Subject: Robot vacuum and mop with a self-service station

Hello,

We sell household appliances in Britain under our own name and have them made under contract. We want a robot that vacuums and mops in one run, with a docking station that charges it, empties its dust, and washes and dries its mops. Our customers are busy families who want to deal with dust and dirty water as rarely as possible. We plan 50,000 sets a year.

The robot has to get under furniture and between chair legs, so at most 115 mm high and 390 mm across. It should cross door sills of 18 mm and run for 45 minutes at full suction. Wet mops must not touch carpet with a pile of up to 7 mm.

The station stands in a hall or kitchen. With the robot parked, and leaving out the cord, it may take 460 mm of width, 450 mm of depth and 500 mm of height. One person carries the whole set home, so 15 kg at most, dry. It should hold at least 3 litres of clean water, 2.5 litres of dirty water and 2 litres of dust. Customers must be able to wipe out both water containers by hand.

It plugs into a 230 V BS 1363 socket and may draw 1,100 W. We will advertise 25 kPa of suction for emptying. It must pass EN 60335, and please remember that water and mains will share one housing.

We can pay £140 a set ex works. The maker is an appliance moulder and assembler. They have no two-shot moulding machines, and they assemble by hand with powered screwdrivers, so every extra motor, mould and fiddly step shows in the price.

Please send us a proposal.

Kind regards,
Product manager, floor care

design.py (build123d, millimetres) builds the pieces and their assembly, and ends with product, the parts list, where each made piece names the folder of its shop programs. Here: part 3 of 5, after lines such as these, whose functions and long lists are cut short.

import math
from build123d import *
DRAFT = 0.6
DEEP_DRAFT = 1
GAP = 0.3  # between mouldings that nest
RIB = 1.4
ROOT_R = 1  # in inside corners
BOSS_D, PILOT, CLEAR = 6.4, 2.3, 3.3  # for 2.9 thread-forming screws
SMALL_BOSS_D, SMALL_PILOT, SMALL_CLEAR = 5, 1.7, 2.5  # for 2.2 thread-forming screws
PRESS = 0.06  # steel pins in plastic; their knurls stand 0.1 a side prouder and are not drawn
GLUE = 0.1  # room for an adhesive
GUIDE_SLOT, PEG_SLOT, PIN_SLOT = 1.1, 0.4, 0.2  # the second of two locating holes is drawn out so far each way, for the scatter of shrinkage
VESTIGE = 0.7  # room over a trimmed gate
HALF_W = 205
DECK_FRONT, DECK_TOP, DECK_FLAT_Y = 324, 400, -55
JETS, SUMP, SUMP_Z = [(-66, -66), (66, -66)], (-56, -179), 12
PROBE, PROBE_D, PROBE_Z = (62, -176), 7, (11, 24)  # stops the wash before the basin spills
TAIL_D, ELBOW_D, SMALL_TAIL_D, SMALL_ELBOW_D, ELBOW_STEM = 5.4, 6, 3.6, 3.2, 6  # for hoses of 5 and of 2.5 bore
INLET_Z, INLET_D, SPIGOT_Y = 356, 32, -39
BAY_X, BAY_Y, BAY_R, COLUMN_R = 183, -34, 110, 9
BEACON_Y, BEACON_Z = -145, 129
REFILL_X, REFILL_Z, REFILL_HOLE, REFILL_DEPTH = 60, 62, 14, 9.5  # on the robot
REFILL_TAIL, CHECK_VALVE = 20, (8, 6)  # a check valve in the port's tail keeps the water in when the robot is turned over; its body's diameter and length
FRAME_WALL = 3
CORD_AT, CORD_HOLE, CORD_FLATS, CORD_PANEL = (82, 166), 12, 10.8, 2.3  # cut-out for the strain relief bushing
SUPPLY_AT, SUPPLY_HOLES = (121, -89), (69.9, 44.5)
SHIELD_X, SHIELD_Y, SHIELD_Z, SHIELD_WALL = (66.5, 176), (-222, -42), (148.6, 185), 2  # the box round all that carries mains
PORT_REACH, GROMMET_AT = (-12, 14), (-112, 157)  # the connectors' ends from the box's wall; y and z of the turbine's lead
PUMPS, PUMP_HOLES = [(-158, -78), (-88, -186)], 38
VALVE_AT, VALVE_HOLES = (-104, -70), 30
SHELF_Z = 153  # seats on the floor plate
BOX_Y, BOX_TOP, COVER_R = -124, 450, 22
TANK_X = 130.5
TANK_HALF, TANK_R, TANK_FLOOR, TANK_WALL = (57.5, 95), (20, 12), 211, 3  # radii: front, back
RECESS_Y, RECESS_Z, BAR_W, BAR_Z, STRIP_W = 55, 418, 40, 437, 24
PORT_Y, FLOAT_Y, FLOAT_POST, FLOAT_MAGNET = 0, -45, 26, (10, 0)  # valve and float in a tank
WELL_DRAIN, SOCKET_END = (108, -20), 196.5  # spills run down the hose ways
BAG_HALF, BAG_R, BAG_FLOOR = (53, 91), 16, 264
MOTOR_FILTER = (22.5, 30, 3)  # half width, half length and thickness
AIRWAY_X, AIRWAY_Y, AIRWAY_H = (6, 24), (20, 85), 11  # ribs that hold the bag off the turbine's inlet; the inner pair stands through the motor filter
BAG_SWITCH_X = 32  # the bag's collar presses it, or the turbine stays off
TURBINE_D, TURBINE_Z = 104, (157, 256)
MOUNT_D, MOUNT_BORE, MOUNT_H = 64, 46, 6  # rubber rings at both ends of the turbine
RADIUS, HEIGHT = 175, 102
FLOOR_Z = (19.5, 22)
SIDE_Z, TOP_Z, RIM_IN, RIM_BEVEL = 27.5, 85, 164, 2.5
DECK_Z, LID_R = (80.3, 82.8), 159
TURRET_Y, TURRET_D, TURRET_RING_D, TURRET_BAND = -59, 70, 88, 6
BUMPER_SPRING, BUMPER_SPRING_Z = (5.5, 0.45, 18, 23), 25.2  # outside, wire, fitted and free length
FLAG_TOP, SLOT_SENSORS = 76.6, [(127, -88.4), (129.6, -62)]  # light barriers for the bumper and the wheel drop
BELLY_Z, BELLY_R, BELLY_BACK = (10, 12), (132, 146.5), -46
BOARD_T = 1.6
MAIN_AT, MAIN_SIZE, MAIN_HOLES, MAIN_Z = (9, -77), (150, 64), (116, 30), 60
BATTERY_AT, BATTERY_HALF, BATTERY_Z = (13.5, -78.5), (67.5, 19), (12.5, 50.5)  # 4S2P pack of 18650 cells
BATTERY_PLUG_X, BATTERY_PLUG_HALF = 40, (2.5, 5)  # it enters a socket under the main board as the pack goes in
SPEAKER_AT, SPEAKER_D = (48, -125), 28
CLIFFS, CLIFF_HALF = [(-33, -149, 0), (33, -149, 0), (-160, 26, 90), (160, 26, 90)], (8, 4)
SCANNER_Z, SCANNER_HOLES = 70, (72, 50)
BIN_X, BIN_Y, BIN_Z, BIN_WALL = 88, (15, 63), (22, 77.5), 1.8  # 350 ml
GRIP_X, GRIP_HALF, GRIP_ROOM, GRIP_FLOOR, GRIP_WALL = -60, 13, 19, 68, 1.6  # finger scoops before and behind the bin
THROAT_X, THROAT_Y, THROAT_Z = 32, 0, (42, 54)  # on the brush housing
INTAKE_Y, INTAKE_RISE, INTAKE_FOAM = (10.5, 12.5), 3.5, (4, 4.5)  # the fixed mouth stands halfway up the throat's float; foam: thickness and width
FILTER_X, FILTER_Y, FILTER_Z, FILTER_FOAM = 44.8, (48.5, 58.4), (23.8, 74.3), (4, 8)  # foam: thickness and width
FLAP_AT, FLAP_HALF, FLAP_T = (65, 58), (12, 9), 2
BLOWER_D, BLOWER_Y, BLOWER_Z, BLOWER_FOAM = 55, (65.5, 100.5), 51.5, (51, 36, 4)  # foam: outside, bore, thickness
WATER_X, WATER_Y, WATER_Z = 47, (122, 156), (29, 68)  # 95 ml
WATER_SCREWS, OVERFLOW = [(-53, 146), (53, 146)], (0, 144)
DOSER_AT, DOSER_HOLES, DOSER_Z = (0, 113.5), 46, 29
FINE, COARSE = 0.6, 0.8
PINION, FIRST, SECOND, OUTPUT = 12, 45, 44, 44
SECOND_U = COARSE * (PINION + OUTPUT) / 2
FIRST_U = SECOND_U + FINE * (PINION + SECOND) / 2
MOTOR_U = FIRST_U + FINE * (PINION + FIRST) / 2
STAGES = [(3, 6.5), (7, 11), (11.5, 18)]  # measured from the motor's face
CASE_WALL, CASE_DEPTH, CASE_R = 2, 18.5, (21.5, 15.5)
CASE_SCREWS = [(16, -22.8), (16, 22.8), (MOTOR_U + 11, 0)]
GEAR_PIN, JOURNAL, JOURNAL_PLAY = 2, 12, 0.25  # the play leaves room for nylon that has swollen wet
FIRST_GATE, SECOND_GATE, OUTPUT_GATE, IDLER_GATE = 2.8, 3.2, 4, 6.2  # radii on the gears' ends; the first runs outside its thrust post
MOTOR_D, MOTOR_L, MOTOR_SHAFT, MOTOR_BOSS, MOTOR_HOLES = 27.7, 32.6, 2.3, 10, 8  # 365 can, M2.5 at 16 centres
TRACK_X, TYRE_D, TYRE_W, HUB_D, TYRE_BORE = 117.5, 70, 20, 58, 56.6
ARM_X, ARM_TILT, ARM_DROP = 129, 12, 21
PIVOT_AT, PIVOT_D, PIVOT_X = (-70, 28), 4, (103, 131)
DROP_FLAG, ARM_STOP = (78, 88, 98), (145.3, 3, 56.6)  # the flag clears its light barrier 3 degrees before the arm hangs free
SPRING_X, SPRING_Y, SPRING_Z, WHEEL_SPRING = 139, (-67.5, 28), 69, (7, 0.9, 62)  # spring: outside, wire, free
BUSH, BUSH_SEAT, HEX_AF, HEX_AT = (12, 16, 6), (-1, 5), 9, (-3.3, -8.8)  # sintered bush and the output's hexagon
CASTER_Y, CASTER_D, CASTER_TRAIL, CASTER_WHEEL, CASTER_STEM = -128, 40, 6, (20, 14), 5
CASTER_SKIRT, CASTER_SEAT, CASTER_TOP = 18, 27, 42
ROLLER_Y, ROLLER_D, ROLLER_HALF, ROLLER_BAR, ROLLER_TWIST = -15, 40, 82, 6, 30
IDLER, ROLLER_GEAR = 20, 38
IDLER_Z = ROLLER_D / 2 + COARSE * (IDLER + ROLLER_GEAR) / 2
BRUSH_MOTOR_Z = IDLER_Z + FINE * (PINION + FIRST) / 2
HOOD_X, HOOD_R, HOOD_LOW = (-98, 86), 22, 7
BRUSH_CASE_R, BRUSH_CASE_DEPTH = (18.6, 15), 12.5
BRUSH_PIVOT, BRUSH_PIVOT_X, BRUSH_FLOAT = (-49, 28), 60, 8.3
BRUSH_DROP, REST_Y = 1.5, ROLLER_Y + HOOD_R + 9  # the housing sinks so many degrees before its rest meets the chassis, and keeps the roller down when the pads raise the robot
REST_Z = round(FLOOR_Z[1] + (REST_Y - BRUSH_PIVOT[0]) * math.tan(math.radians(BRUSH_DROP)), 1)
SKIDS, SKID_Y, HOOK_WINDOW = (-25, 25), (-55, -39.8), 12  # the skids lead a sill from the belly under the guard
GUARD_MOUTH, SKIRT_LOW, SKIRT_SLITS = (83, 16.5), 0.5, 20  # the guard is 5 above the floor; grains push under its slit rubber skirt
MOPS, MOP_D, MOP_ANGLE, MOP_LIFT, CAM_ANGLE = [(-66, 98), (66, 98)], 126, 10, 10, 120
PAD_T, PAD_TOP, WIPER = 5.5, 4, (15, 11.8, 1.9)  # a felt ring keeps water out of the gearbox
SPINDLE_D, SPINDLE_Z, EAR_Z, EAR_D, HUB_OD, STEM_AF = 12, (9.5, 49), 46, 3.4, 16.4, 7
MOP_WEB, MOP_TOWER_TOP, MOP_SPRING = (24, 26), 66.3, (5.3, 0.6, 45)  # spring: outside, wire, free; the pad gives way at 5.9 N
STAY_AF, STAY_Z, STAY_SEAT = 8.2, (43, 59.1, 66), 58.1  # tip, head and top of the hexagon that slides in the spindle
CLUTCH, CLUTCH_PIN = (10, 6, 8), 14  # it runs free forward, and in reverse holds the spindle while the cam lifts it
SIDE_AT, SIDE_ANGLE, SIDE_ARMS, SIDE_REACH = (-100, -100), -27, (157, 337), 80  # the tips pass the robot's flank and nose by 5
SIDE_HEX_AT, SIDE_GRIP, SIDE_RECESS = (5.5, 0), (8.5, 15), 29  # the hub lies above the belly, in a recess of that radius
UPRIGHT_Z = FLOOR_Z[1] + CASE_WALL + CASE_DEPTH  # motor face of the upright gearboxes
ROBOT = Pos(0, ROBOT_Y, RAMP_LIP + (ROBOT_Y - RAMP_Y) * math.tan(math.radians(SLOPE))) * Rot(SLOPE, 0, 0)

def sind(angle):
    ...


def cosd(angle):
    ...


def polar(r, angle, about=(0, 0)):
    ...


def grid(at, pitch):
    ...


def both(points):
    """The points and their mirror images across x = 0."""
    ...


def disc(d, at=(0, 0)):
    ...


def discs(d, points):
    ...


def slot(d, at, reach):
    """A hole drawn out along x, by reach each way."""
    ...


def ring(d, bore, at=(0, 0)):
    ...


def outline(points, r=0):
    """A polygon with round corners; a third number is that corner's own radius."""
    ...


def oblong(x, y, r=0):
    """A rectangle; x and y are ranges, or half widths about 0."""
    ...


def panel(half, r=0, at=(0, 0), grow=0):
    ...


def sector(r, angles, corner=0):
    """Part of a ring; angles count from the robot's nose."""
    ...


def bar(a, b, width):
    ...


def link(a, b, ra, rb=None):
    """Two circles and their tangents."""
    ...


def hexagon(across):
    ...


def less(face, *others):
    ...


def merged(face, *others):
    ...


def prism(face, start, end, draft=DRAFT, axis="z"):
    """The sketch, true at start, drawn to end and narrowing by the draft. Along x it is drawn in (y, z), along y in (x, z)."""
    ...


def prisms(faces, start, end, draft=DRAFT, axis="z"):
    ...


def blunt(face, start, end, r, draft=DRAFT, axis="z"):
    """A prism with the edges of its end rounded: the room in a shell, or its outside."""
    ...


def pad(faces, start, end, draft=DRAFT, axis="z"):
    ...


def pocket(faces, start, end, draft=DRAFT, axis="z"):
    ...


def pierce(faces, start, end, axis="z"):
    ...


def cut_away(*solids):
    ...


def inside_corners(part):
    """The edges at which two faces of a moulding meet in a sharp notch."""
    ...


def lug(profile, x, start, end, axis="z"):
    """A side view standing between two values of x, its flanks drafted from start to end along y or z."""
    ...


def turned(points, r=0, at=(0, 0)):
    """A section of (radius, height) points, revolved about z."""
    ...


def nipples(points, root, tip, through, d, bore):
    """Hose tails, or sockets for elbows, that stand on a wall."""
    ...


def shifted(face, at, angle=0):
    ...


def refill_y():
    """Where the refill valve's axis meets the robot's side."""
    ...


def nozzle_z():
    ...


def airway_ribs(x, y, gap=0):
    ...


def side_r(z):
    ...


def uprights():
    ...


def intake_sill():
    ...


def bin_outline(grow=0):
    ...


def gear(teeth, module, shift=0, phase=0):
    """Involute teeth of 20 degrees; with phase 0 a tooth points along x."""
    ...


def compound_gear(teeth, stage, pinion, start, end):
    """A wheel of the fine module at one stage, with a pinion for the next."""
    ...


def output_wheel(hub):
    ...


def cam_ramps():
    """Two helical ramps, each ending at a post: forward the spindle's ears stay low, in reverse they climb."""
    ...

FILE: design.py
def make_left_mop_gear():
    with BuildPart() as wheel:
        output_wheel(HUB_OD)
        pad(disc(HUB_OD), STAGES[2][1] - 0.1, CASE_DEPTH - 0.2, 0)
        tube = prism(disc(HUB_OD), STAGES[2][0], UPRIGHT_Z - MOP_TOWER_TOP)
        hub = prism(disc(HUB_OD + 3), STAGES[2][0], UPRIGHT_Z - EAR_Z + 5.5, 0)
        add(tube & hub.fuse(*[Rot(180, 0, 0) * Pos(0, 0, -UPRIGHT_Z) * ramp for ramp in cam_ramps()]))
        for end in (UPRIGHT_Z - MOP_TOWER_TOP, CASE_DEPTH):
            pocket(disc(SPINDLE_D + 0.2), CASE_WALL, end, -DRAFT)
    return wheel.part


def make_right_mop_gear():
    with BuildPart() as wheel:
        add(mirror(make_left_mop_gear(), Plane.XZ, mode=Mode.PRIVATE))
    return wheel.part


def case_outline(inset=0):
    return link((0, 0), (MOTOR_U, 0), CASE_R[0] - inset, CASE_R[1] - inset)


def case_ears():
    return [link(at, (at[0], math.copysign(19.5, at[1])), SMALL_BOSS_D / 2) for at in CASE_SCREWS[:2]]


def motor_holes(u):
    return [disc(MOTOR_BOSS + 0.1, (u, 0)), *discs(2.8, [(u, -MOTOR_HOLES), (u, MOTOR_HOLES)])]


def gear_case():
    """The tub that all three kinds of gearbox start from."""
    pad([case_outline(), *case_ears()], 0, CASE_DEPTH)
    cut_away(blunt(case_outline(CASE_WALL), CASE_DEPTH, CASE_WALL, ROOT_R))
    pad(link(CASE_SCREWS[2], (MOTOR_U + 12.4, 0), SMALL_BOSS_D / 2 - 0.2), CASE_DEPTH, 1, -DRAFT)
    pad(disc(4.6, (SECOND_U, 0)), STAGES[1][0] - 0.4, 1, -DRAFT)
    pocket(discs(SMALL_PILOT, CASE_SCREWS), CASE_DEPTH, 6)
    pierce(discs(GEAR_PIN - PRESS, [(FIRST_U, 0), (SECOND_U, 0)]), 0, 2.5)
    pocket(disc(GEAR_PIN - PRESS, (SECOND_U, 0)), 2.5, STAGES[1][0], -DRAFT)
    pierce(motor_holes(MOTOR_U), 0, CASE_WALL)


def gate_groove(r, at, face):
    """Room in a cover for the gate that runs round on a pinion's end."""
    pocket(ring(2 * r + 2, 2 * r - 2, at), face, face + VESTIGE - 0.2, 10)


def make_gearbox_cover():
    with BuildPart() as cover:
        pad([case_outline(), *case_ears()], CASE_DEPTH, CASE_DEPTH + CASE_WALL, 0)
        pad(disc(4.2, (FIRST_U, 0)), STAGES[1][1] + 0.4, CASE_DEPTH, -DRAFT)
        pins = [disc(GEAR_PIN + 0.05, (SECOND_U, 0)), slot(GEAR_PIN + 0.05, (FIRST_U, 0), PIN_SLOT)]  # the slot's flanks take the teeth's drive
        pierce([disc(JOURNAL + 0.2), *pins, *discs(SMALL_CLEAR, CASE_SCREWS)], 0, CASE_DEPTH + CASE_WALL)
        gate_groove(SECOND_GATE, (SECOND_U, 0), CASE_DEPTH)
    return cover.part


def make_mop_gearbox():
    roof = UPRIGHT_Z - MOP_TOWER_TOP
    with BuildPart() as case:
        gear_case()
        pad(disc(HUB_OD + 4.4), 0, roof - CASE_WALL)
        pad(disc(HUB_OD + 0.9), CASE_WALL - 0.1, 1, 0)
        pocket(disc(HUB_OD), CASE_WALL, roof)
        pad(disc(CLUTCH[0] + 4.4), roof - 1, roof - CLUTCH[2] - CASE_WALL - 0.2)
        pierce(disc(CLUTCH[0] - PRESS), roof, roof - CLUTCH[2])
        pierce(disc(CLUTCH[1] + 1), roof, roof - CLUTCH[2] - 0.2)  # the pin's end takes the spring's thrust here
    return case.part


def make_side_gearbox():
    with BuildPart() as case:
        gear_case()
        pad(disc(JOURNAL + 4), STAGES[2][0] - 0.5, 1, -DRAFT)
        pocket(disc(JOURNAL + 0.2), STAGES[2][0] - 0.5, CASE_WALL)
    return case.part


# Drive wheels


def arm_place(s):
    return Plane((s * ARM_X, 0, TYRE_D / 2), x_dir=(0, -cosd(ARM_TILT), sind(ARM_TILT)), z_dir=(s, 0, 0)).location


def on_arm(y, z):
    """A point of the robot's side view, in the left arm's coordinates."""
    z -= TYRE_D / 2
    return (-y * cosd(ARM_TILT) + z * sind(ARM_TILT), -y * sind(ARM_TILT) - z * cosd(ARM_TILT))


def make_left_wheel_arm():
    (y, z), floor = PIVOT_AT, FLOOR_Z[1]
    heel = polar(math.hypot(9, z - floor), ARM_DROP - math.degrees(math.atan2(z - floor, 9)), PIVOT_AT)
    horn = (SPRING_Y[0] - 2.5, SPRING_Z)
    arc = lambda r: [polar(r, a, PIVOT_AT) for a in DROP_FLAG]
    web = [(y - 12, floor), (y - 8, floor), (y, z - 4.4), heel, (y + 16, z + 6), (y + 14, z + 31), *arc(FLAG_TOP - z - 5), (y - 4.4, z + 5), (y - 12, floor + 3)]
    with BuildPart() as arm:
        pad(outline([on_arm(*p) for p in web]), 0, CASE_WALL, 0)  # with the toe and the heel that stop the arm
        pad(outline([on_arm(*p) for p in arc(FLAG_TOP - z - 6) + arc(FLAG_TOP - z)[::-1]]), 0, 1.2, 0)  # drop flag
        pad(link(on_arm(*horn), on_arm(y + 2, z + 26.5), 2, 1.2), 1, SPRING_X - ARM_X + 4)
        gear_case()
        pad(disc(PIVOT_D + 4.6, on_arm(y, z)), 0.1, PIVOT_X[0] - ARM_X)
        pierce(disc(PIVOT_D - PRESS, on_arm(y, z)), CASE_WALL, -3)
        pocket(disc(PIVOT_D - PRESS, on_arm(y, z)), -3, PIVOT_X[0] - ARM_X, -DRAFT)
        pad(disc(BUSH[1] + 4), 0.1, BUSH_SEAT[0] - 2)
        pad(disc(BUSH[1] + 4), 1, BUSH_SEAT[1])
        pierce(disc(JOURNAL + 1), BUSH_SEAT[0] - 2, 2)  # the bush is shut in between this shoulder and the gear
        pierce(disc(BUSH[1] - PRESS), BUSH_SEAT[0], 2)
        pocket(disc(BUSH[1] - PRESS), 2, BUSH_SEAT[1], -DRAFT)
    return arm.part


def make_right_wheel_arm():
    with BuildPart() as arm:
        add(mirror(make_left_wheel_arm(), Plane.XZ, mode=Mode.PRIVATE))
    return arm.part

def tyre_keys(room=0):
    return [shifted(oblong((-1.2, 1.2 + room), 1.5), polar(HUB_D / 2, a), a) for a in range(0, 360, 45)]


def make_wheel():
    middle, web = TRACK_X - ARM_X, HEX_AT[1]
    with BuildPart() as wheel:
        r, a, b = HUB_D / 2, middle - TYRE_W / 2 + 0.5, middle + TYRE_W / 2 - 0.5
        add(turned([(CLEAR / 2, web - 2.2), (r - 2.2, web - 2.2), (r - 2, a), (r - 0.16, a), (r, web), (r - 0.1, b), (r - 2, b), (r - 2.2, web), (CLEAR / 2, web)]))
        pad(disc(HEX_AF + 6), web, HEX_AT[0] - 0.1)
        fillet(inside_corners(wheel.part).sort_by(SortBy.LENGTH)[1:], ROOT_R)  # at the rim and the hub
        pad([bar(polar(5, k), polar(r - 1.5, k), RIB) for k in range(0, 360, 60)], web - 1, web - 7, DEEP_DRAFT)
        pad(tyre_keys(), web - 2.5, web, 0)
        pocket(hexagon(HEX_AF + 0.08), HEX_AT[0], web - 0.5)
        pad(ring(BOSS_D, CLEAR), web - 0.5, web, 0)  # the shaft's seat; its gate lies outside it
    return wheel.part


def make_tyre():
    middle, r = TRACK_X - ARM_X, TYRE_D / 2
    with BuildPart() as tyre:
        add(turned([(TYRE_BORE / 2, middle - TYRE_W / 2), (r, middle - TYRE_W / 2, 1.5), (r, middle + TYRE_W / 2, 1.5), (TYRE_BORE / 2, middle + TYRE_W / 2)]))
        for s in (-1, 1):
            pierce([shifted(panel((2.2, 1.6)), polar(r, a + 4.5 * s), a + 4.5 * s) for a in range(0, 360, 18)], middle + s, middle + s * TYRE_W)
        pierce(tyre_keys(VESTIGE), middle - TYRE_W, HEX_AT[1])  # the wheel is gated on the end of a key
    return tyre.part


def coil(outside, wire, length):
    with BuildPart() as spring:
        pad(ring(outside, outside - 2 * wire), 0, length, 0)
    return spring.part


def make_wheel_spring():
    return coil(*WHEEL_SPRING[:2], SPRING_Y[1] - SPRING_Y[0])


def make_bumper_spring():
    return coil(*BUMPER_SPRING[:3])


def make_mop_spring():
    return coil(*MOP_SPRING[:2], STAY_SEAT - MOP_WEB[1])


# Caster, about its swivel


def make_caster_fork():
    r, top, (d, width) = CASTER_D / 2, CASTER_SEAT - 0.7, CASTER_WHEEL
    with BuildPart() as fork:
        add(turned([(0, top - 2), (r - 2.1, top - 2), (r - 2, CASTER_SKIRT), (r, CASTER_SKIRT), (r - 0.1, top, 2), (5, top), (5, CASTER_SEAT), (0, CASTER_SEAT)]))
        cheeks = [oblong((s * (width / 2 + 0.5), s * (width / 2 + 2.6)), 16.6) for s in (-1, 1)]
        lobes = prism(outline([(-17, top), (-17, CASTER_SKIRT), (CASTER_TRAIL - 2, 3.5, 3), (CASTER_TRAIL + 4.5, 5.5, 3), (17, CASTER_SKIRT), (17, top)]), -r, r, 0, "x")
        add([cheek & lobes for cheek in prisms(cheeks, 3, top - 1, -DRAFT)])  # their slopes ride up a step
        pad(disc(9), top - 1, 22, DRAFT)
        pierce(disc(CASTER_STEM - PRESS), 22, CASTER_SEAT)
        pierce(disc(3 - PRESS, (CASTER_TRAIL, d / 2)), -12, 12, "x")
    return fork.part


def make_caster_wheel():
    r, half = CASTER_WHEEL[0] / 2, CASTER_WHEEL[1] / 2
    side = [(1.6, half), (3.4, half), (3.6, 1), (r - 3, 1), (r - 2.8, half), (r - 1, half)]
    with BuildPart() as wheel:
        add(turned([*side, (r + 0.01, 0, 1), *[(x, -z) for x, z in side[::-1]]]))
    return wheel.part


def make_caster_stem():
    r, groove = CASTER_STEM / 2, CASTER_TOP + 0.1
    with BuildPart() as stem:
        add(turned([(0, 20.5), (4, 20.5, 0.4), (4, 22), (r, 22), (r, groove), (2, groove), (2, groove + 0.75), (r, groove + 0.75), (r, 44.6), (r - 0.4, 45), (0, 45)]))
    return stem.part


# Roller and its housing


def brush_place():
    return Plane((HOOD_X[1], ROLLER_Y, ROLLER_D / 2), x_dir=(0, 0, 1), z_dir=(1, 0, 0)).location


def hood_section(grow=0, low=HOOD_LOW):
    r = HOOD_R + grow
    top = ROLLER_D / 2 + r
    return outline([(ROLLER_Y - r - 0.4, low), (ROLLER_Y + r + 0.4, low), (ROLLER_Y + r - 0.3, top, r - 0.5), (ROLLER_Y - r + 0.3, top, r - 0.5)])


def brush_case_outline(inset=0):
    return link((0, 0), (BRUSH_MOTOR_Z - ROLLER_D / 2, 0), BRUSH_CASE_R[0] - inset, BRUSH_CASE_R[1] - inset)


def brush_case_screws():
    return [(8, -19.4), (BRUSH_MOTOR_Z - ROLLER_D / 2 + 10.5, 0)]


def brush_case_holes():
    return [disc(JOURNAL + 0.2), disc(GEAR_PIN - PRESS, (IDLER_Z - ROLLER_D / 2, 0)), *motor_holes(BRUSH_MOTOR_Z - ROLLER_D / 2)]


def guard_hooks():
    return [(x, s) for x in (-45, 45) for s in (-1, 1)]


def throat_outline(grow=0, rise=0):
    return oblong(THROAT_X + grow, (THROAT_Z[0] + rise - grow, THROAT_Z[1] + rise + grow), 2 + grow)


def make_brush_housing():
    (x0, x1), front, back, (py, pz) = HOOD_X, ROLLER_Y - HOOD_R - 2, ROLLER_Y + HOOD_R, BRUSH_PIVOT
    place, screws = brush_place(), brush_case_screws()
    with BuildPart() as housing:
        pad(hood_section(2), x0 - 2.4, x1 + 2, 0, "x")
        pad(oblong(THROAT_X + 4, (ROLLER_Y - 1, THROAT_Y + 0.3)), ROLLER_D / 2, THROAT_Z[1] + 3)
        for s in (-1, 1):
            x = (s * (BRUSH_PIVOT_X - 2.8), s * BRUSH_PIVOT_X)
            add(lug(outline([(py - 4, pz - 4, 3.9), (ROLLER_Y, pz - 4), (ROLLER_Y, pz + 12), (py - 4, pz + 4, 3.9)]), x, pz - 4, pz + 12))
            pad(oblong(x, (front - 0.9, front + 2)), pz - 4, HOOD_LOW)
            pad(disc(5, BRUSH_PIVOT), s * (BRUSH_PIVOT_X - 1), s * (BRUSH_PIVOT_X + 4), 0, "x")
        pad(oblong((x0, x0 + 3), (ROLLER_Y, REST_Y)), REST_Z, REST_Z + 6)  # rests on the chassis when the robot is lifted
        pad(oblong((x0, x0 + 3), (back, back + 2.9)), REST_Z, HOOD_LOW)
        add(prism(outline([(x1 - 0.2, 36), (x1 + 1, 36), (x1 + 1, THROAT_Z[1] + 3.5), (x1, THROAT_Z[1] + 3.5)]), ROLLER_Y - 16.2, ROLLER_Y + 16.2, 0, "y") - place * prism(disc(MOTOR_D + 0.6, (BRUSH_MOTOR_Z - ROLLER_D / 2, 0)), -1, 0, 0))
        pad([panel((4, 1), at=(x, ROLLER_Y + s * (HOOD_R + 2.2))) for x, s in guard_hooks()], HOOD_LOW, 8.4)  # catches for the guard
        add(prism(oblong((x0 - 9, x0 + 0.3), 50), HOOD_LOW - 1, 50, 0) - prism(oblong((x0 - 2.4, 0), 60), HOOD_LOW - 1, 50), mode=Mode.SUBTRACT)
        cut_away(prism(hood_section(0, HOOD_LOW - 1), x0 - 1, x1, 0, "x") & prism(oblong((x0 - 0.2, x1), 60), HOOD_LOW - 1, 50))
        pocket(oblong(THROAT_X + 2, (ROLLER_Y + 1, THROAT_Y - 1.7)), ROLLER_D / 2 - 1, THROAT_Z[1] + 1)
        pierce(throat_outline(), THROAT_Y - 3, THROAT_Y + 1, "y")
        case = prism(brush_case_outline(), BRUSH_CASE_DEPTH, CASE_WALL, -DRAFT).fuse(prism(brush_case_outline(-0.1), 0, CASE_WALL, 0))
        case = case.cut(prism(brush_case_outline(1.7), BRUSH_CASE_DEPTH, CASE_WALL))
        add(place * case.fuse(*prisms([link(screws[0], (7.6, -18.4), 2.4), link(screws[1], (screws[1][0] + 1.6, 0), 2.4)], BRUSH_CASE_DEPTH, 1, -DRAFT)))
        cut_away(*[place * hole for hole in prisms(brush_case_holes(), -0.3, CASE_WALL, 0) + prisms(discs(SMALL_PILOT, screws), BRUSH_CASE_DEPTH, 3.5)])
    return housing.part


def make_brush_gear_cover():
    with BuildPart() as cover:
        pad([brush_case_outline(), link(brush_case_screws()[0], (7.6, -18.4), 2.6)], BRUSH_CASE_DEPTH, BRUSH_CASE_DEPTH + CASE_WALL, 0)
        pierce([disc(6.2), disc(GEAR_PIN + 0.05, (IDLER_Z - ROLLER_D / 2, 0)), *discs(SMALL_CLEAR, brush_case_screws())], 0, 20)
        gate_groove(IDLER_GATE, (IDLER_Z - ROLLER_D / 2, 0), BRUSH_CASE_DEPTH)
    return cover.part


def make_idler_gear():
    with BuildPart() as idler:
        add(compound_gear(FIRST, STAGES[0], gear(IDLER, COARSE, 0, 0.5), CASE_WALL + 0.2, BRUSH_CASE_DEPTH - 0.2))
        pocket(ring(10.6, 5.4), BRUSH_CASE_DEPTH, STAGES[0][1] + 0.5, 2)
    return idler.part


def make_roller_gear():
    low, top = STAGES[1][0], BRUSH_CASE_DEPTH - 0.5
    with BuildPart() as wheel:
        pad(gear(ROLLER_GEAR, COARSE), low, top, 0)
        cut_away(blunt(ring(24, 8), top, low + 2.2, ROOT_R, 2))
        pad(disc(JOURNAL + 1.4), low, CASE_WALL + 0.2)
        fillet(inside_corners(wheel.part).filter_by(GeomType.CIRCLE), ROOT_R)
        pad(disc(8), top - 0.1, top + 0.3, 0)
        pad(disc(6), top, top + 2.4, 0)
        pad(disc(JOURNAL), CASE_WALL + 0.2, -3)
        pocket(panel((ROLLER_BAR / 2 + 0.15,) * 2), -3, low)
        pocket(disc(3), top + 2.4, low + 2, 1)
    return wheel.part


def make_roller_bar():
    with BuildPart() as shaft:
        pad(panel((ROLLER_BAR / 2,) * 2), -HOOD_X[1] - 88, 2, 0)
    return shaft.part


def make_roller_segment():
    """A quarter of the roller: a rubber drum with six twisted blades."""
    length = ROLLER_HALF / 2
    with BuildPart() as segment:
        pad(disc(24), 0, length, 0)
        blade = Solid.extrude_linear_with_rotation(oblong((11, ROLLER_D / 2 + 0.3), 0.8), (0, 0, 0), (0, 0, length), ROLLER_TWIST)
        add([Rot(0, 0, a) * blade for a in range(0, 360, 60)])
        pocket([shifted(sector((5.6, 9.8), (-30, 30), 0.8), (0, 0), a) for a in range(0, 360, 90)], 0, length - 2)
        pierce(panel((ROLLER_BAR / 2 - 0.05,) * 2), 0, length)
    return segment.part


def make_roller_journal():
    end = -HOOD_X[1] - 88
    with BuildPart() as journal:
        pad(disc(12), end + 5.8, end - 2)
        pierce(panel((ROLLER_BAR / 2 - 0.03,) * 2), end + 5.8, end)
    return journal.part


def make_roller_cap():
    """The bearing at the roller's free end, in the robot's coordinates."""
    axis = (ROLLER_Y, ROLLER_D / 2)
    with BuildPart() as cap:
        pad(hood_section(-0.25), -92, -90.2, 0, "x")
        pad(disc(16, axis), -90.2, -83.5, DRAFT, "x")
        pocket(disc(12.2, axis), -83.5, -90.2, DRAFT, "x")
    return cap.part


def skid_profile():
    (nose, back), belly, low = SKID_Y, BELLY_Z[0], HOOD_LOW - 2
    return outline([(nose, belly), (back - 1.2, low), (back, low), (back - 0.1, belly + 0.9), (nose, belly + 0.9)])


def make_brush_guard():
    low, reach = HOOD_LOW - 2, HOOD_R + 3.3
    with BuildPart() as guard:
        pad(panel((93, reach + 1.8), 5, (-7.4, ROLLER_Y)), HOOD_LOW, low, 20)
        pierce(panel(GUARD_MOUTH, 3, (0, ROLLER_Y)), low, HOOD_LOW)
        pad([oblong((HOOD_X[0] + 0.3, -92.2), (ROLLER_Y + y - 0.8, ROLLER_Y + y + 0.8)) for y in (-10, 10)], HOOD_LOW, 22)  # keep the roller in its socket
        for x, s in guard_hooks():
            hook = [(0, HOOD_LOW), (1.2, HOOD_LOW), (1.1, 10.4), (0.3, 10.4), (-0.7, 8.9), (-0.7, 8.45), (-0.08, 8.45)]
            add(lug(outline([(ROLLER_Y + s * (reach + y), z) for y, z in hook]), (x - 3.4, x + 3.4), HOOD_LOW, 11))
            pocket(oblong((x - HOOK_WINDOW, x + HOOK_WINDOW), (ROLLER_Y + s * reach, ROLLER_Y + s * (reach - 2))), HOOD_LOW, low, -3)  # leaves a strip that springs
        add([lug(skid_profile(), (x - 1.2, x + 1.2), low, 12) for x in SKIDS])
    return guard.part


def make_guard_skirt():
    """Slit in front to let grains in; whole behind, as a squeegee. In the station it lies on the port's seal."""
    top, (x, y) = HOOD_LOW - 2, GUARD_MOUTH
    with BuildPart() as skirt:
        pad(panel((x + 1.7, y + 5.5), 4, (0, ROLLER_Y)), top, top - 1, 0)
        pad(panel(GUARD_MOUTH, 3, (0, ROLLER_Y), 1.1), top - 1, SKIRT_LOW, 0)
        pierce(panel(GUARD_MOUTH, 3, (0, ROLLER_Y)), top, SKIRT_LOW)
        pierce([panel((0.7, 2), at=(SKIRT_SLITS * k, ROLLER_Y - y)) for k in range(-3, 4)], top - 1, SKIRT_LOW)
    return skirt.part


def bellows_body(rows):
    """Through rows of (share of the way from the brush housing to the intake, how far outside the throat)."""
    rise = lambda share: INTAKE_RISE * min(max(1.25 * share - 0.125, 0), 1)
    sections = [Plane.XZ.offset(-THROAT_Y - share * (INTAKE_Y[0] - THROAT_Y)).location * throat_outline(grow, rise(share)).outer_wire() for share, grow in rows]
    return Solid.make_loft(sections, ruled=True)


def make_throat_sleeve():
    """A bellows, bonded at both ends; its fold is 14 long, and the housing's full float draws it out to 13."""
    with BuildPart() as sleeve:
        add(bellows_body([(0, 2.6), (0.16, 2.6), (0.44, 6.8), (0.56, 6.8), (0.84, 2.6), (1, 2.6)]))
        cut_away(bellows_body([(0, 0), (0.11, 0), (0.5, 5.6), (0.89, 0), (1, 0)]))
    return sleeve.part


def make_intake():
    """The bellows' fixed end, in the notch of the bin's well."""
    front, back = INTAKE_Y
    with BuildPart() as intake:
        pad(oblong(THROAT_X + 12, (intake_sill() - 2, THROAT_Z[1] + INTAKE_RISE + 7), 2), front, back, 0, "y")
        pad(oblong(THROAT_X + 5.8, (intake_sill(), intake_sill() + RIB)), back, back + 1.5, 0, "y")
        pierce(throat_outline(0, INTAKE_RISE), front, back, "y")
    return intake.part


def intake_half(grow=0):
    return THROAT_X + grow, (THROAT_Z[1] - THROAT_Z[0]) / 2 + grow


def make_intake_gasket():
    with BuildPart() as gasket:
        pad(less(panel(intake_half(INTAKE_FOAM[1]), 4), panel(intake_half(), 2)), 0, INTAKE_FOAM[0], 0)
    return gasket.part


# Mops and side brush, about their axes


def make_mop_spindle():
    low, top = SPINDLE_Z
    with BuildPart() as spindle:
        pad(disc(SPINDLE_D), low, top, 0)
        pad(disc(EAR_D, (0, EAR_Z)), 0.55 - HUB_OD / 2, HUB_OD / 2 - 0.55, 0, "x")
        pocket(hexagon(STAY_AF + 0.3), top, MOP_WEB[1])
        pad(disc(3.4), MOP_WEB[1] - 0.1, MOP_WEB[1] + 8, 2)  # centres the spring
        pocket(hexagon(STEM_AF + 0.3), low, MOP_WEB[0] - 2)
        pierce(disc(6 + GLUE), MOP_WEB[0] - 2.1, MOP_WEB[0])
    return spindle.part


def make_mop_stay():
    """Turns with the spindle and stays at its height; the spring lies in its hollow, and its pin runs in the one-way clutch."""
    tip, head, top = STAY_Z
    with BuildPart() as stay:
        pad(hexagon(STAY_AF), head, tip)
        pad(disc(CLUTCH[1] + 4.6), head, top)
        pocket(disc(MOP_SPRING[0] + 0.6), tip, STAY_SEAT)
        pierce(disc(CLUTCH[1] - PRESS), top, clutch_pin_z())
    return stay.part


def clutch_pin_z():
    return MOP_TOWER_TOP + CLUTCH[2] + 0.2 - CLUTCH_PIN


def make_wiper():
    with BuildPart() as wiper:
        pad(ring(*WIPER[:2]), 0, WIPER[2], 0)
    return wiper.part


def make_mop_disc():
    r = MOP_D / 2 - 3
    with BuildPart() as plate:
        add(turned([(0, PAD_TOP), (r, PAD_TOP), (r - 0.1, 7.4), (r - 1.6, 7.4), (r - 1.7, 6), (0, 6)]))
        pad([bar(polar(3, a), polar(r - 1, a), RIB) for a in range(0, 360, 60)] + [ring(62, 59)], 5.5, 7.4, 0)
        pad(hexagon(STEM_AF + 0.1), 6, MOP_WEB[0] - 4.42)
        pocket(disc(PILOT), MOP_WEB[0] - 4.42, 6)
        pierce([disc(5, polar(at, a)) for at in (39, 54) for a in range(30, 360, 60)], PAD_TOP, 6)  # let the drips through to the pad
    return plate.part


def make_mop_pad():
    with BuildPart() as cloth:
        pad(ring(MOP_D, 20), 0, PAD_T, 0)
    return cloth.part


def side_hex_z():
    """Shoulder and end of the side brush gear's hexagon; the gear stands upside down."""
    return [UPRIGHT_Z - sum(STAGES[2]) + z for z in SIDE_HEX_AT]


def make_side_brush():
    top, low = side_hex_z()
    with BuildPart() as hub:
        add(turned([(CLEAR / 2, low - 1.2), (2.85, low - 2.4), (5.6, low - 2.4), (8, low), (7.8, top - 0.2), (CLEAR / 2, top - 0.2)]))
        pad([bar(polar(6, a), polar(SIDE_GRIP[1], a), 6) for a in SIDE_ARMS], low, low + 3, 2)
        pierce([bar(polar(SIDE_GRIP[0], a), polar(SIDE_GRIP[1] + 1, a), 3.4) for a in SIDE_ARMS], low, low + 1.8)  # for the tufts
        pocket(hexagon(HEX_AF + 0.2), top, low)
    return hub.part


# Bin, air and water


def bin_flap_window():
    return panel((9, 5), 2, (FLAP_AT[0], FLAP_AT[1] - 1))


def make_bin():
    low, top = BIN_Z
    with BuildPart() as box:
        pad(bin_outline(), top, low)
        chamfer(box.faces().sort_by(Axis.Z)[0].edges(), 1.6)  # leads it in between the two gaskets
        pad(oblong((GRIP_X - GRIP_HALF + 2, GRIP_X + GRIP_HALF - 2), (BIN_Y[0] - 3, BIN_Y[1] + 3), 1), top, top - BIN_WALL, 0)  # lips for finger and thumb
        cut_away(blunt(bin_outline(-BIN_WALL), top, low + BIN_WALL, ROOT_R))
        side, front = FILTER_X + 0.3, FILTER_Y[0] - 0.05
        rail = [(side, BIN_Y[1] - 1), (side + RIB, BIN_Y[1] - 1), (side + RIB, front - RIB), (side - 3.3, front - RIB), (side - 3.3, front), (side, front)]
        pad([outline([(s * x, y) for x, y in rail]) for s in (-1, 1)], top - 6, low + 1, -DRAFT)  # the filter slides in
        pierce([throat_outline(0, INTAKE_RISE), bin_flap_window()], BIN_Y[0] - 1, BIN_Y[0] + 3, "y")
        pierce(disc(38, (0, BLOWER_Z)), BIN_Y[1] + 1, BIN_Y[1] - 3, "y")
    return box.part


def make_bin_lid():
    top = BIN_Z[1]
    with BuildPart() as lid:
        pad(bin_outline(), top, top + 1.8, 0)
        pad(less(bin_outline(-BIN_WALL - 1.2), bin_outline(-BIN_WALL - 2.5)), top, top - 3, 0)
        pad([oblong(22, (y - 0.8, y + 0.8), 0.7) for y in (BIN_Y[0] + 18, BIN_Y[1] - 18)], top + 1, top + 4.8, 2)  # to pull the lid off by
    return lid.part


def make_bin_seal():
    with BuildPart() as seal:
        pad(less(bin_outline(0.3 - BIN_WALL), bin_outline(-BIN_WALL - 1.2)), BIN_Z[1] - 2.8, BIN_Z[1] - 0.4, 0)
    return seal.part


def make_bin_flap():
    """Glued along its upper edge; only the station's suction bends it, to let air through the bin."""
    with BuildPart() as flap:
        pad(panel(FLAP_HALF, 2), 0, FLAP_T, 0)
    return flap.part


def filter_half(inset=0):
    return FILTER_X - 0.6 - inset, (FILTER_Z[1] - FILTER_Z[0]) / 2 - inset


def make_filter_gasket():
    with BuildPart() as gasket:
        pad(less(panel(filter_half(), 2), panel(filter_half(FILTER_FOAM[1]), 2)), 0, FILTER_FOAM[0], 0)
    return gasket.part


def make_blower_gasket():
    with BuildPart() as gasket:
        pad(ring(*BLOWER_FOAM[:2]), 0, BLOWER_FOAM[2], 0)
    return gasket.part


def water_outline(grow=0):
    return oblong(WATER_X + grow, (WATER_Y[0] - grow, WATER_Y[1] + grow), 7 + grow)


def water_ports():
    return [(-32, WATER_Y[0] + 10), (20, WATER_Y[1] - 10)]


def make_water_tank():
    low, top = WATER_Z
    with BuildPart() as tank:
        add(blunt(water_outline(), low, top, 1.8 + ROOT_R, DEEP_DRAFT))
        pad([link(at, (at[0] / 2, at[1]), 4) for at in WATER_SCREWS], low, low + 2.5, 0)
        cut_away(blunt(water_outline(-1.8), low, top - 1.8, ROOT_R, DEEP_DRAFT))
        pad(disc(6, water_ports()[0]), low + 1.5, top - 1, -DRAFT)  # the pump draws through this dip tube
        pocket(disc(3.5, water_ports()[0]), low + 1.5, top - 1.9)
        nipples(water_ports(), top - 1, top + 1.5, top + 1.5 - ELBOW_STEM, SMALL_ELBOW_D + 3.4, SMALL_ELBOW_D + GLUE)  # seats for the elbows
        pierce(discs(CLEAR, WATER_SCREWS), low, low + 2.5)
    return tank.part


def make_water_tank_floor():
    low = WATER_Z[0]
    with BuildPart() as floor:
        pad(water_outline(), low - 1.8, low, 0)
        pad(less(water_outline(-1.9), water_outline(-3.1)), low, low + 1.5, 2)
        pad(disc(5.4, OVERFLOW), WATER_Z[1] - 3.2, low - 1, -DRAFT)  # vent and overflow
        pad(disc(6.2, OVERFLOW), low - 1, FLOOR_Z[0] + 0.5)
        pocket(disc(3.6, OVERFLOW), FLOOR_Z[0] + 0.5, WATER_Z[1] - 3.2)
    return floor.part


# Bought parts


def pan_screw(d, length, head, height, point):
    with BuildPart() as screw:
        add(turned([(0, -length), (0.1 * d if point > 1 else 0.38 * d, -length), (d / 2, point - length), (d / 2, 0), (head / 2, 0), (head / 2, 0.55 * height), (0.32 * head, height), (0, height)]))
        pierce(merged(oblong(0.26 * head, 0.06 * head), oblong(0.06 * head, 0.26 * head)), height, 0.45 * height)
    return screw.part


def make_screw():
    return pan_screw(2.9, 9.5, 5.5, 2.4, 2.3)


def make_small_screw():
    return pan_screw(2.2, 9.5, 4.2, 1.8, 1.8)


def make_long_screw():
    return pan_screw(2.9, 19, 5.5, 2.4, 2.3)


def make_gearbox_screw():
    return pan_screw(2.2, 13, 4.2, 1.8, 1.8)


def make_motor_screw():
    return pan_screw(2.5, 5, 5, 2.1, 0.3)


def make_brush_screw():
    with BuildPart() as screw:
        add(turned([(0, -9.5), (0.3, -9.5), (1.45, -7.2), (1.45, -1.4), (2.75, -0.1), (2.75, 0), (0, 0)]))
        pierce(merged(oblong(1.4, 0.33), oblong(0.33, 1.4)), 0, -1.1)
    return screw.part


def dowel(d, length):
    with BuildPart() as pin:
        Cylinder(d / 2, length, align=(Align.CENTER, Align.CENTER, Align.MIN))
        chamfer(pin.edges().filter_by(GeomType.CIRCLE), min(d, length) / 10)
    return pin.part


def block(x, y, z, r=0):
    with BuildPart() as unit:
        pad(oblong(x, y, r), *z, 0)
    return unit.part


def washer(outside, bore, thickness):
    with BuildPart() as part:
        pad(ring(outside, bore), 0, thickness, 0)
    return part.part


def make_clip():
    with BuildPart() as clip:
        pad(ring(9, 4), 0, 0.7, 0)
        pierce(outline([(1, -1.6), (5, -2.2), (5, 2.2), (1, 1.6)]), 0, 0.7)
    return clip.part


def barbs(r, length):
    return [(0.88 * r, 0), (0.88 * r, length - 5), (r, length - 5), (0.88 * r, length - 2.6), (r, length - 2.6), (0.84 * r, length), (0, length)]


def make_check_valve():
    """Along z, the way the water flows, from the shoulder of its inlet."""
    (d, length), tail = CHECK_VALVE, barbs(SMALL_ELBOW_D / 2, ELBOW_STEM)
    with BuildPart() as valve:
        add(turned([*[(r, -z) for r, z in tail[::-1]], (d / 2, 0), (d / 2, length), *[(r, length + z) for r, z in tail]]))
        pierce(disc(2), -ELBOW_STEM, length + ELBOW_STEM)
    return valve.part


def elbow(d):
    """Barbed at both ends: the stem stands on its collar along z, and the tail points along y."""
    r, bore = d / 2, 0.33 * d
    with BuildPart() as fitting:
        add(turned([(0, -d - r), (r, -d - r), (r, -d / 4), (1.5 * r, -d / 4), (1.5 * r, 0), *barbs(r, ELBOW_STEM)]))
        add(Pos(0, 0, -d) * Rot(-90, 0, 0) * turned([(0, 0), *barbs(r, 2.5 * d)]))
        pierce(disc(2 * bore), ELBOW_STEM, -d - bore - 0.1)
        pierce(disc(2 * bore - 0.1, (0, -d)), 0, 2.5 * d, "y")
    return fitting.part


def connector(half, height):
    """Plug and socket, mated; two flanges take the box's wall between them."""
    with BuildPart() as pair:
        pad(oblong(half, (0, height), 1), *PORT_REACH, 0, "y")
        for y in (-SHIELD_WALL - 2.1, GLUE):
            pad(oblong(half + 2, (0, height + 2), 1), y, y + 1.5, 0, "y")
    return pair.part


def make_grommet():
    with BuildPart() as grommet:
        pad(oblong(5.1, (-5.4, 5)), 0, SHIELD_WALL + 0.3, 0, "x")
        for x in (-1.2, SHIELD_WALL + 0.3):
            pad(oblong(7, (-5.4, 7), 1), x, x + 1.2, 0, "x")
        pierce(disc(4.2), -2, 5, "x")
    return grommet.part


def make_level_probe():
    low, top = PROBE_Z
    with BuildPart() as probe:
        pad(disc(PROBE_D + 3), low, SUMP_Z, 0)
        pad(disc(PROBE_D), SUMP_Z, top - 3, 0)
        pad(discs(1.5, both([(2, 0)])), top - 3, top, 0)
    return probe.part


def make_bag_switch():
    with BuildPart() as switch:
        pad(oblong(3.2, 6.4), 0, 6.5, 0, "y")
        pad(disc(3), 0, -3.6, 0, "y")
    return switch.part


def make_battery_socket():
    with BuildPart() as socket:
        pad(panel(BATTERY_PLUG_HALF, 0.5, grow=2), MAIN_Z, BATTERY_Z[1] + 0.5, 0)
        pierce(panel(BATTERY_PLUG_HALF, 0.5, grow=0.1), BATTERY_Z[1], MAIN_Z - 3)
        chamfer(socket.faces().sort_by(Axis.Z)[0].inner_wires()[0].edges(), 1)
    return socket.part


def make_foot():
    with BuildPart() as foot:
        add(turned([(0, -3), (5, -3), (6, 0), (0, 0)]))
    return foot.part


def make_led():
    with BuildPart() as led:
        add(turned([(0, 0), (2.9, 0), (2.9, 1), (2.5, 1), (2.5, 8.6, 2.4), (0, 8.6)]))
        pad(oblong(1.5, 0.25), 0, -4, 0)
    return led.part


def motor_can(encoder):
    r, end = MOTOR_D / 2, -MOTOR_L
    with BuildPart() as motor:
        add(turned([(0, end - 2), (4, end - 2), (4, end), (r - 0.5, end), (r - 0.5, end + 4), (r, end + 4), (r, 0, 0.9), (MOTOR_BOSS / 2, 0), (MOTOR_BOSS / 2, 2), (0, 2)]))
        pierce(disc(MOTOR_SHAFT + 0.04), 2, -3)
        pierce(discs(2.5, [(0, -MOTOR_HOLES), (0, MOTOR_HOLES)]), 0, -4)
        pad([panel((1.4, 0.25), at=(0, s * 9)) for s in (-1, 1)], end, end - 4, 0)  # terminals
        if encoder:
            pad(disc(24), end - 2, end - 3.2, 0)  # board with two Hall switches
            pad(disc(14), end - 3.2, end - 6.5, 0)  # magnet disc
    return motor.part


def make_motor():
    return motor_can(False)


def make_wheel_motor():
    return motor_can(True)


def make_motor_shaft():
    with BuildPart() as shaft:
        pad(disc(MOTOR_SHAFT), -2.9, 9, 0)
    return shaft.part


def make_scanner_base():
    holes, belt = grid((0, 0), SCANNER_HOLES), (-58, 31)
    with BuildPart() as base:
        pad([link((0, 0), at, 16, 4.5) for at in holes] + [link((0, 0), belt, 30, 12)], SCANNER_Z, SCANNER_Z + 2.5, 0)
        pad(disc(61), SCANNER_Z, DECK_Z[0] - 0.5, 0)
        pad(disc(24), DECK_Z[0] - 0.5, TOP_Z - 1, 0)  # bearing and coils
        pad(link((0, 0), belt, 14, 6), SCANNER_Z + 2.5, SCANNER_Z + 7, 0)  # belt guard
        pad(disc(24, belt), SCANNER_Z, SCANNER_Z - 12.5, 0)  # belt motor
        pierce(discs(BOSS_D + 1.5, holes), SCANNER_Z + 2.5, SCANNER_Z + 7)
        pierce(disc(12.1), TOP_Z - 1, SCANNER_Z + 4)
        pierce(discs(CLEAR, holes), SCANNER_Z, SCANNER_Z + 2.5)
    return base.part


def make_scanner_head():
    with BuildPart() as head:
        add(turned([(0, SCANNER_Z + 4.1), (6, SCANNER_Z + 4.1), (6, TOP_Z - 0.9), (30, TOP_Z - 0.9), (30, HEIGHT - 4, 2), (0, HEIGHT - 4)]))
        pierce([disc(7, (-11, 90.5)), disc(9, (11, 90.5))], -31, -21, "y")  # laser and lens
    return head.part


def make_battery():
    with BuildPart() as pack:
        pad(oblong(BATTERY_HALF[1], BATTERY_Z, 9), -BATTERY_HALF[0], BATTERY_HALF[0], 0, "x")
        pad(panel(BATTERY_PLUG_HALF, 0.5, (BATTERY_PLUG_X, 0)), BATTERY_Z[1], MAIN_Z - 3.1, 0)
    return pack.part


def make_blower():
    (front, back), at = BLOWER_Y, (0, BLOWER_Z)
    with BuildPart() as blower:
        pad(disc(BLOWER_D, at), front, back, 0, "y")
        pad(oblong((0, 38), (BLOWER_Z + 9, BLOWER_Z + 26), 2), front + 9, back - 9, 0, "y")  # outlet
        pierce(ring(30, 8, at), front, front + 12, "y")
        pierce(oblong((front + 10.5, back - 10.5), (BLOWER_Z + 10.5, BLOWER_Z + 24.5)), 38, 22, "x")
    return blower.part


def make_filter():
    with BuildPart() as cassette:
        pad(oblong(FILTER_X, FILTER_Y), *FILTER_Z[::-1])  # tapered like its rails
        pierce([oblong((x - 0.8, x + 0.8), (FILTER_Y[0], FILTER_Y[1] - 2)) for x in range(-38, 39, 4)], FILTER_Z[0] + 3, FILTER_Z[1] - 3)  # pleats
    return cassette.part


def pump(d, length, holes):
    """A diaphragm pump lying along y on its foot, with two hose tails."""
    z = d / 2 + 2
    with BuildPart() as unit:
        pad(disc(d, (0, z)), -length / 2, length / 2, 0, "y")
        pad(oblong(holes / 2 + 3.5, 4), 0, 2, 0)
        pad(oblong(d / 4, 4), 2, z, 0)
        pad(discs(TAIL_D, [(-d / 4, z), (d / 4, z)]), length / 2, length / 2 + 7, 0, "y")
        pierce(discs(CLEAR, both([(holes / 2, 0)])), 0, 2)
    return unit.part


def make_water_pump():
    return pump(27, 62, PUMP_HOLES)


def make_doser():
    with BuildPart() as unit:
        pad(disc(14, (0, 9)), -18, 18, 0, "x")
        pad(oblong(DOSER_HOLES / 2 + 3.5, 4), 0, 2, 0)
        pad(oblong(16, 4), 2, 6, 0)
        pad(discs(SMALL_ELBOW_D, [(8, 0), (14, 0)]), 14, 21, 0)
        pierce(discs(CLEAR, both([(DOSER_HOLES / 2, 0)])), 0, 2)
    return unit.part


def make_diverter_valve():
    with BuildPart() as valve:
        pad(oblong(VALVE_HOLES / 2 + 3.5, 5), 0, 2, 0)
        pad(oblong(10, 10, 2), 2, 30, 0)
        pad(discs(SMALL_ELBOW_D, [(-5, 8), (5, 8)]), 10, 17, 0, "y")
        pad(disc(TAIL_D, (0, 8)), -10, -17, 0, "y")
        pierce(discs(CLEAR, both([(VALVE_HOLES / 2, 0)])), 0, 2)
    return valve.part


def make_speaker():
    with BuildPart() as speaker:
        add(turned([(0, 1), (12, 0.6), (12.5, 0), (SPEAKER_D / 2, 0), (SPEAKER_D / 2, 2.5), (7, 3.2), (7, 5), (0, 5)]))
    return speaker.part


def make_cliff_sensor():
    with BuildPart() as sensor:
        pad(panel(CLIFF_HALF, 2), 0, 9, 0)
        pierce(discs(4, [(-3.5, 0), (3.5, 0)]), 0, 1)
    return sensor.part


def make_slot_sensor():
    with BuildPart() as sensor:
        pad(oblong(5, 2.5), 0, -8, 0)
        pierce(oblong(1.6, 3), -3.2, -8)
    return sensor.part


def make_obstacle_sensor():
    with BuildPart() as sensor:
        pad(oblong(10, (50, 68), 1.5), 0, -10, 0, "y")
        pierce(discs(6, [(-5, 59), (5, 59)]), -10, -9, "y")
    return sensor.part


def make_rear_sensor():
    with BuildPart() as sensor:
        pad(panel((8, 4), 3, (0, 68), -GLUE / 2), side_r(68) - 0.2, side_r(68) - 9, 0, "y")
    return sensor.part


def make_key():
    with BuildPart() as key:
        pad(oblong(3, 3), 0, 3.5, 0)
        pad(disc(3.5), 3.5, 5, 0)
    return key.part


def make_bristles():
    """A flat tuft along x, as the floor bends it: free, it would go on straight to 10 below."""
    z, (root, end), tip = side_hex_z()[1], SIDE_GRIP, SIDE_REACH
    with BuildPart() as tuft:
        pad(outline([(root, z), (root, z + 1.8), (end, z + 1.8), (tip - 28, 1), (tip, 1.3), (tip, 0.6), (tip - 14, -0.3), (tip - 29, -0.3), (end, z)]), -6, 6, 0, "y")
        add(prism(outline([(root, -1.7), (end + 1, -1.7), (tip, -4), (tip, 4), (end + 1, 1.7), (root, 1.7)]), -1, z + 2, 0), mode=Mode.INTERSECT)
    return tuft.part


def make_turbine():
    low, top = TURBINE_Z
    with BuildPart() as turbine:
        add(turned([(0, low - 4), (MOUNT_BORE / 2, low - 4), (MOUNT_BORE / 2, low), (31, low), (31, low + 12), (39, low + 16), (39, top - 32), (TURBINE_D / 2, top - 30), (TURBINE_D / 2, top - 4, 4), (MOUNT_BORE / 2, top), (MOUNT_BORE / 2, top + 3), (20, top + 3), (20, top - 10), (0, top - 10)]))
        pierce([shifted(panel((6, 9)), polar(38, a), a) for a in range(0, 360, 90)], low + 20, low + 36)  # air leaves past the brushes
    return turbine.part


def make_dryer():
    with BuildPart() as dryer:
        pad(oblong(20, 20, 4), 0, 36, 0)
        pierce(discs(7.5, grid((0, 0), (32, 32))) + [panel((4, 4), at=at) for at in grid((0, 0), (36, 36))], 2, 36)
        pierce(ring(34, 16), 0, 36)
        pad([bar(polar(18, a), polar(-18, a), 2) for a in (0, 90)], 0, 16, 0)
        pierce(discs(CLEAR, grid((0, 0), (32, 32))), 0, 2)
    return dryer.part


def make_supply():
    with BuildPart() as supply:
        pad(oblong(38.1, 25.4), 0, BOARD_T, 0)
        pad(panel((10, 14), at=(8, 2)), BOARD_T, 25, 0)  # transformer
        pad([disc(13, (-12, 10)), *discs(8.4, [(24, -9), (24, 9)]), panel((5, 6), at=(-20, -10))], BOARD_T, 20, 0)
        pad([panel((3, 6), at=(s * 34.6, 0)) for s in (-1, 1)], BOARD_T, 10, 0)  # plugs
        pierce(discs(3.2, grid((0, 0), SUPPLY_HOLES)), 0, BOARD_T)
    return supply.part


def make_tank_valve():
    with BuildPart() as valve:
        add(turned([(2, -7), (3.6, -7), (4, -6), (4, 0), (6 - GLUE / 2, 0), (6 - GLUE / 2, 6), (7.5, 6), (7.5, 7.5), (5, 7.5), (5, 14), (2, 14)]))
    return valve.part

def make_motor_filter():
    x, y, thickness = MOTOR_FILTER
    with BuildPart() as foam:
        pad(oblong(x, y), 0, thickness, 0)
        pierce(airway_ribs(AIRWAY_X[0], AIRWAY_Y[0] + GAP, GAP), 0, thickness)
    return foam.part


def make_dust_bag():
    """As it lies over the airway's ribs, and bulges up under the cover's bar."""
    low, top, back = BAG_FLOOR + 3, RECESS_Z - 3.5, BAG_HALF[1]
    airway = lambda skin: prism(oblong(AIRWAY_X[1] + 1.5 + skin, back), low, BAG_FLOOR + AIRWAY_H + skin, 0)
    with BuildPart() as bag:
        pad(oblong(50, (-82, back - 4), 14), low, top, 0)
        pad(oblong(15, 78, 14), top, top + 20, 0)
        pad(oblong(BAG_SWITCH_X + 3, (INLET_Z - 26, INLET_Z + 30), 4), back - 4.5, back - 1.3, 0, "y")  # card collar
        cut_away(airway(0), prism(oblong(49, (-81, back - 5), 13), low + 1, top - 1, 0) - airway(1))
        pierce(oblong(14, 77, 13), top - 1, top + 19)
        pierce(disc(INLET_D + 3.1, (0, INLET_Z)), back - 6, back, "y")  # its rubber lip grips the spigot
    return bag.part


def make_cord_bush():
    with BuildPart() as bush:
        add(turned([(3.4, -9.6), (5.1, -9.6), (6.5, -2.5), (CORD_HOLE / 2 - 0.1, -2.5), (CORD_HOLE / 2 - 0.1, 0), (7.5, 0), (7.5, 6.4, 0.8), (3.4, 6.4)]))
        for flat, end in ((CORD_FLATS / 2 - 0.1, -10), (6.6, 7)):
            pierce([oblong(8, (s * flat, s * 8)) for s in (-1, 1)], 0, end)
    return bush.part


def make_plug():
    """BS 1363, lying on its back."""
    with BuildPart() as plug:
        pad(outline([(-25, -20, 5), (25, -20, 5), (25, 6, 12), (9, 27, 6), (-9, 27, 6), (-25, 6, 12)]), 0, 21, 0)
        pad([panel((3.2, 2), at=(s * 11.1, -8)) for s in (-1, 1)], 21, 38.7, 0)
        pad(panel((2, 4), at=(0, 14.2)), 21, 43.7, 0)
    return plug.part


# Places

UP, DOWN, PLUS_X, MINUS_X, BACK, FRONT = (0, 0, 1), (0, 0, -1), (1, 0, 0), (-1, 0, 0), (0, 1, 0), (0, -1, 0)
SIDES = {"right": -1, "left": 1}  # the robot's own; copy 1 is on the side of -x


def facing(point, way):
    return Plane(point, z_dir=way).location


def row(points, z, way, frame=Location()):
    return [frame * facing((*at, z), way) for at in points]


def elbow_place(point, stem, tail):
    return Plane(point, Vector(tail).cross(Vector(stem)), stem).location


ARMS = [ROBOT * arm_place(s) for s in SIDES.values()]
UPRIGHTS = [ROBOT * place for place in uprights()]  # right mop, left mop, side brush
TRAINS = ARMS + UPRIGHTS
BRUSH = ROBOT * brush_place()
IDLER_U, BRUSH_MOTOR_U = IDLER_Z - ROLLER_D / 2, BRUSH_MOTOR_Z - ROLLER_D / 2
MOTORS = [train * Pos(MOTOR_U, 0) for train in TRAINS] + [BRUSH * Pos(BRUSH_MOTOR_U, 0)]
SPINDLES = [ROBOT * Pos(*at) * Rot(0, 0, angle) for at, angle in zip(MOPS, (180 + MOP_ANGLE, -MOP_ANGLE))]
SIDE = ROBOT * Pos(*SIDE_AT)
CASTER = ROBOT * Pos(0, CASTER_Y)
SCANNER = ROBOT * Pos(0, TURRET_Y)
TANKS = [Pos(s * TANK_X, BOX_Y) for s in SIDES.values()]
FLOATS = [tank * Pos(0, FLOAT_Y, TANK_FLOOR + TANK_WALL) for tank in TANKS]
COLUMNS = [Pos(s * (HALF_W + BAY_X) / 2, BEACON_Y, BEACON_Z) for s in SIDES.values()]
NOZZLE = (REFILL_X, BAY_Y + 0.4, nozzle_z())
CHECK_VALVE_Y = refill_y() - REFILL_TAIL
ELBOWS = [tank * elbow_place((0, PORT_Y, SOCKET_END), UP, tail) for tank, tail in zip(TANKS, (FRONT, BACK))] + [Pos(*SUMP, SUMP_Z)]
SMALL_ELBOWS = [ROBOT * elbow_place((*at, WATER_Z[1] + 1.5), DOWN, tail) for at, tail in zip(water_ports(), (PLUS_X, FRONT))]
SMALL_ELBOWS.append(Pos(0, ELBOW_STEM) * elbow_place(NOZZLE, FRONT, PLUS_X))
WATER_PUMPS = [Pos(*at, SHELF_Z) * Rot(0, 0, turn) for at, turn in zip(PUMPS, (180, 0))]  # clean, dirty
BAG_SWITCH = Pos(BAG_SWITCH_X, BOX_Y + BAG_HALF[1] + FRAME_WALL + GLUE, DECK_TOP) * Rot(-DEEP_DRAFT, 0, 0) * Pos(0, 0, INLET_Z - DECK_TOP)
PLUG_AT = (150, 70)
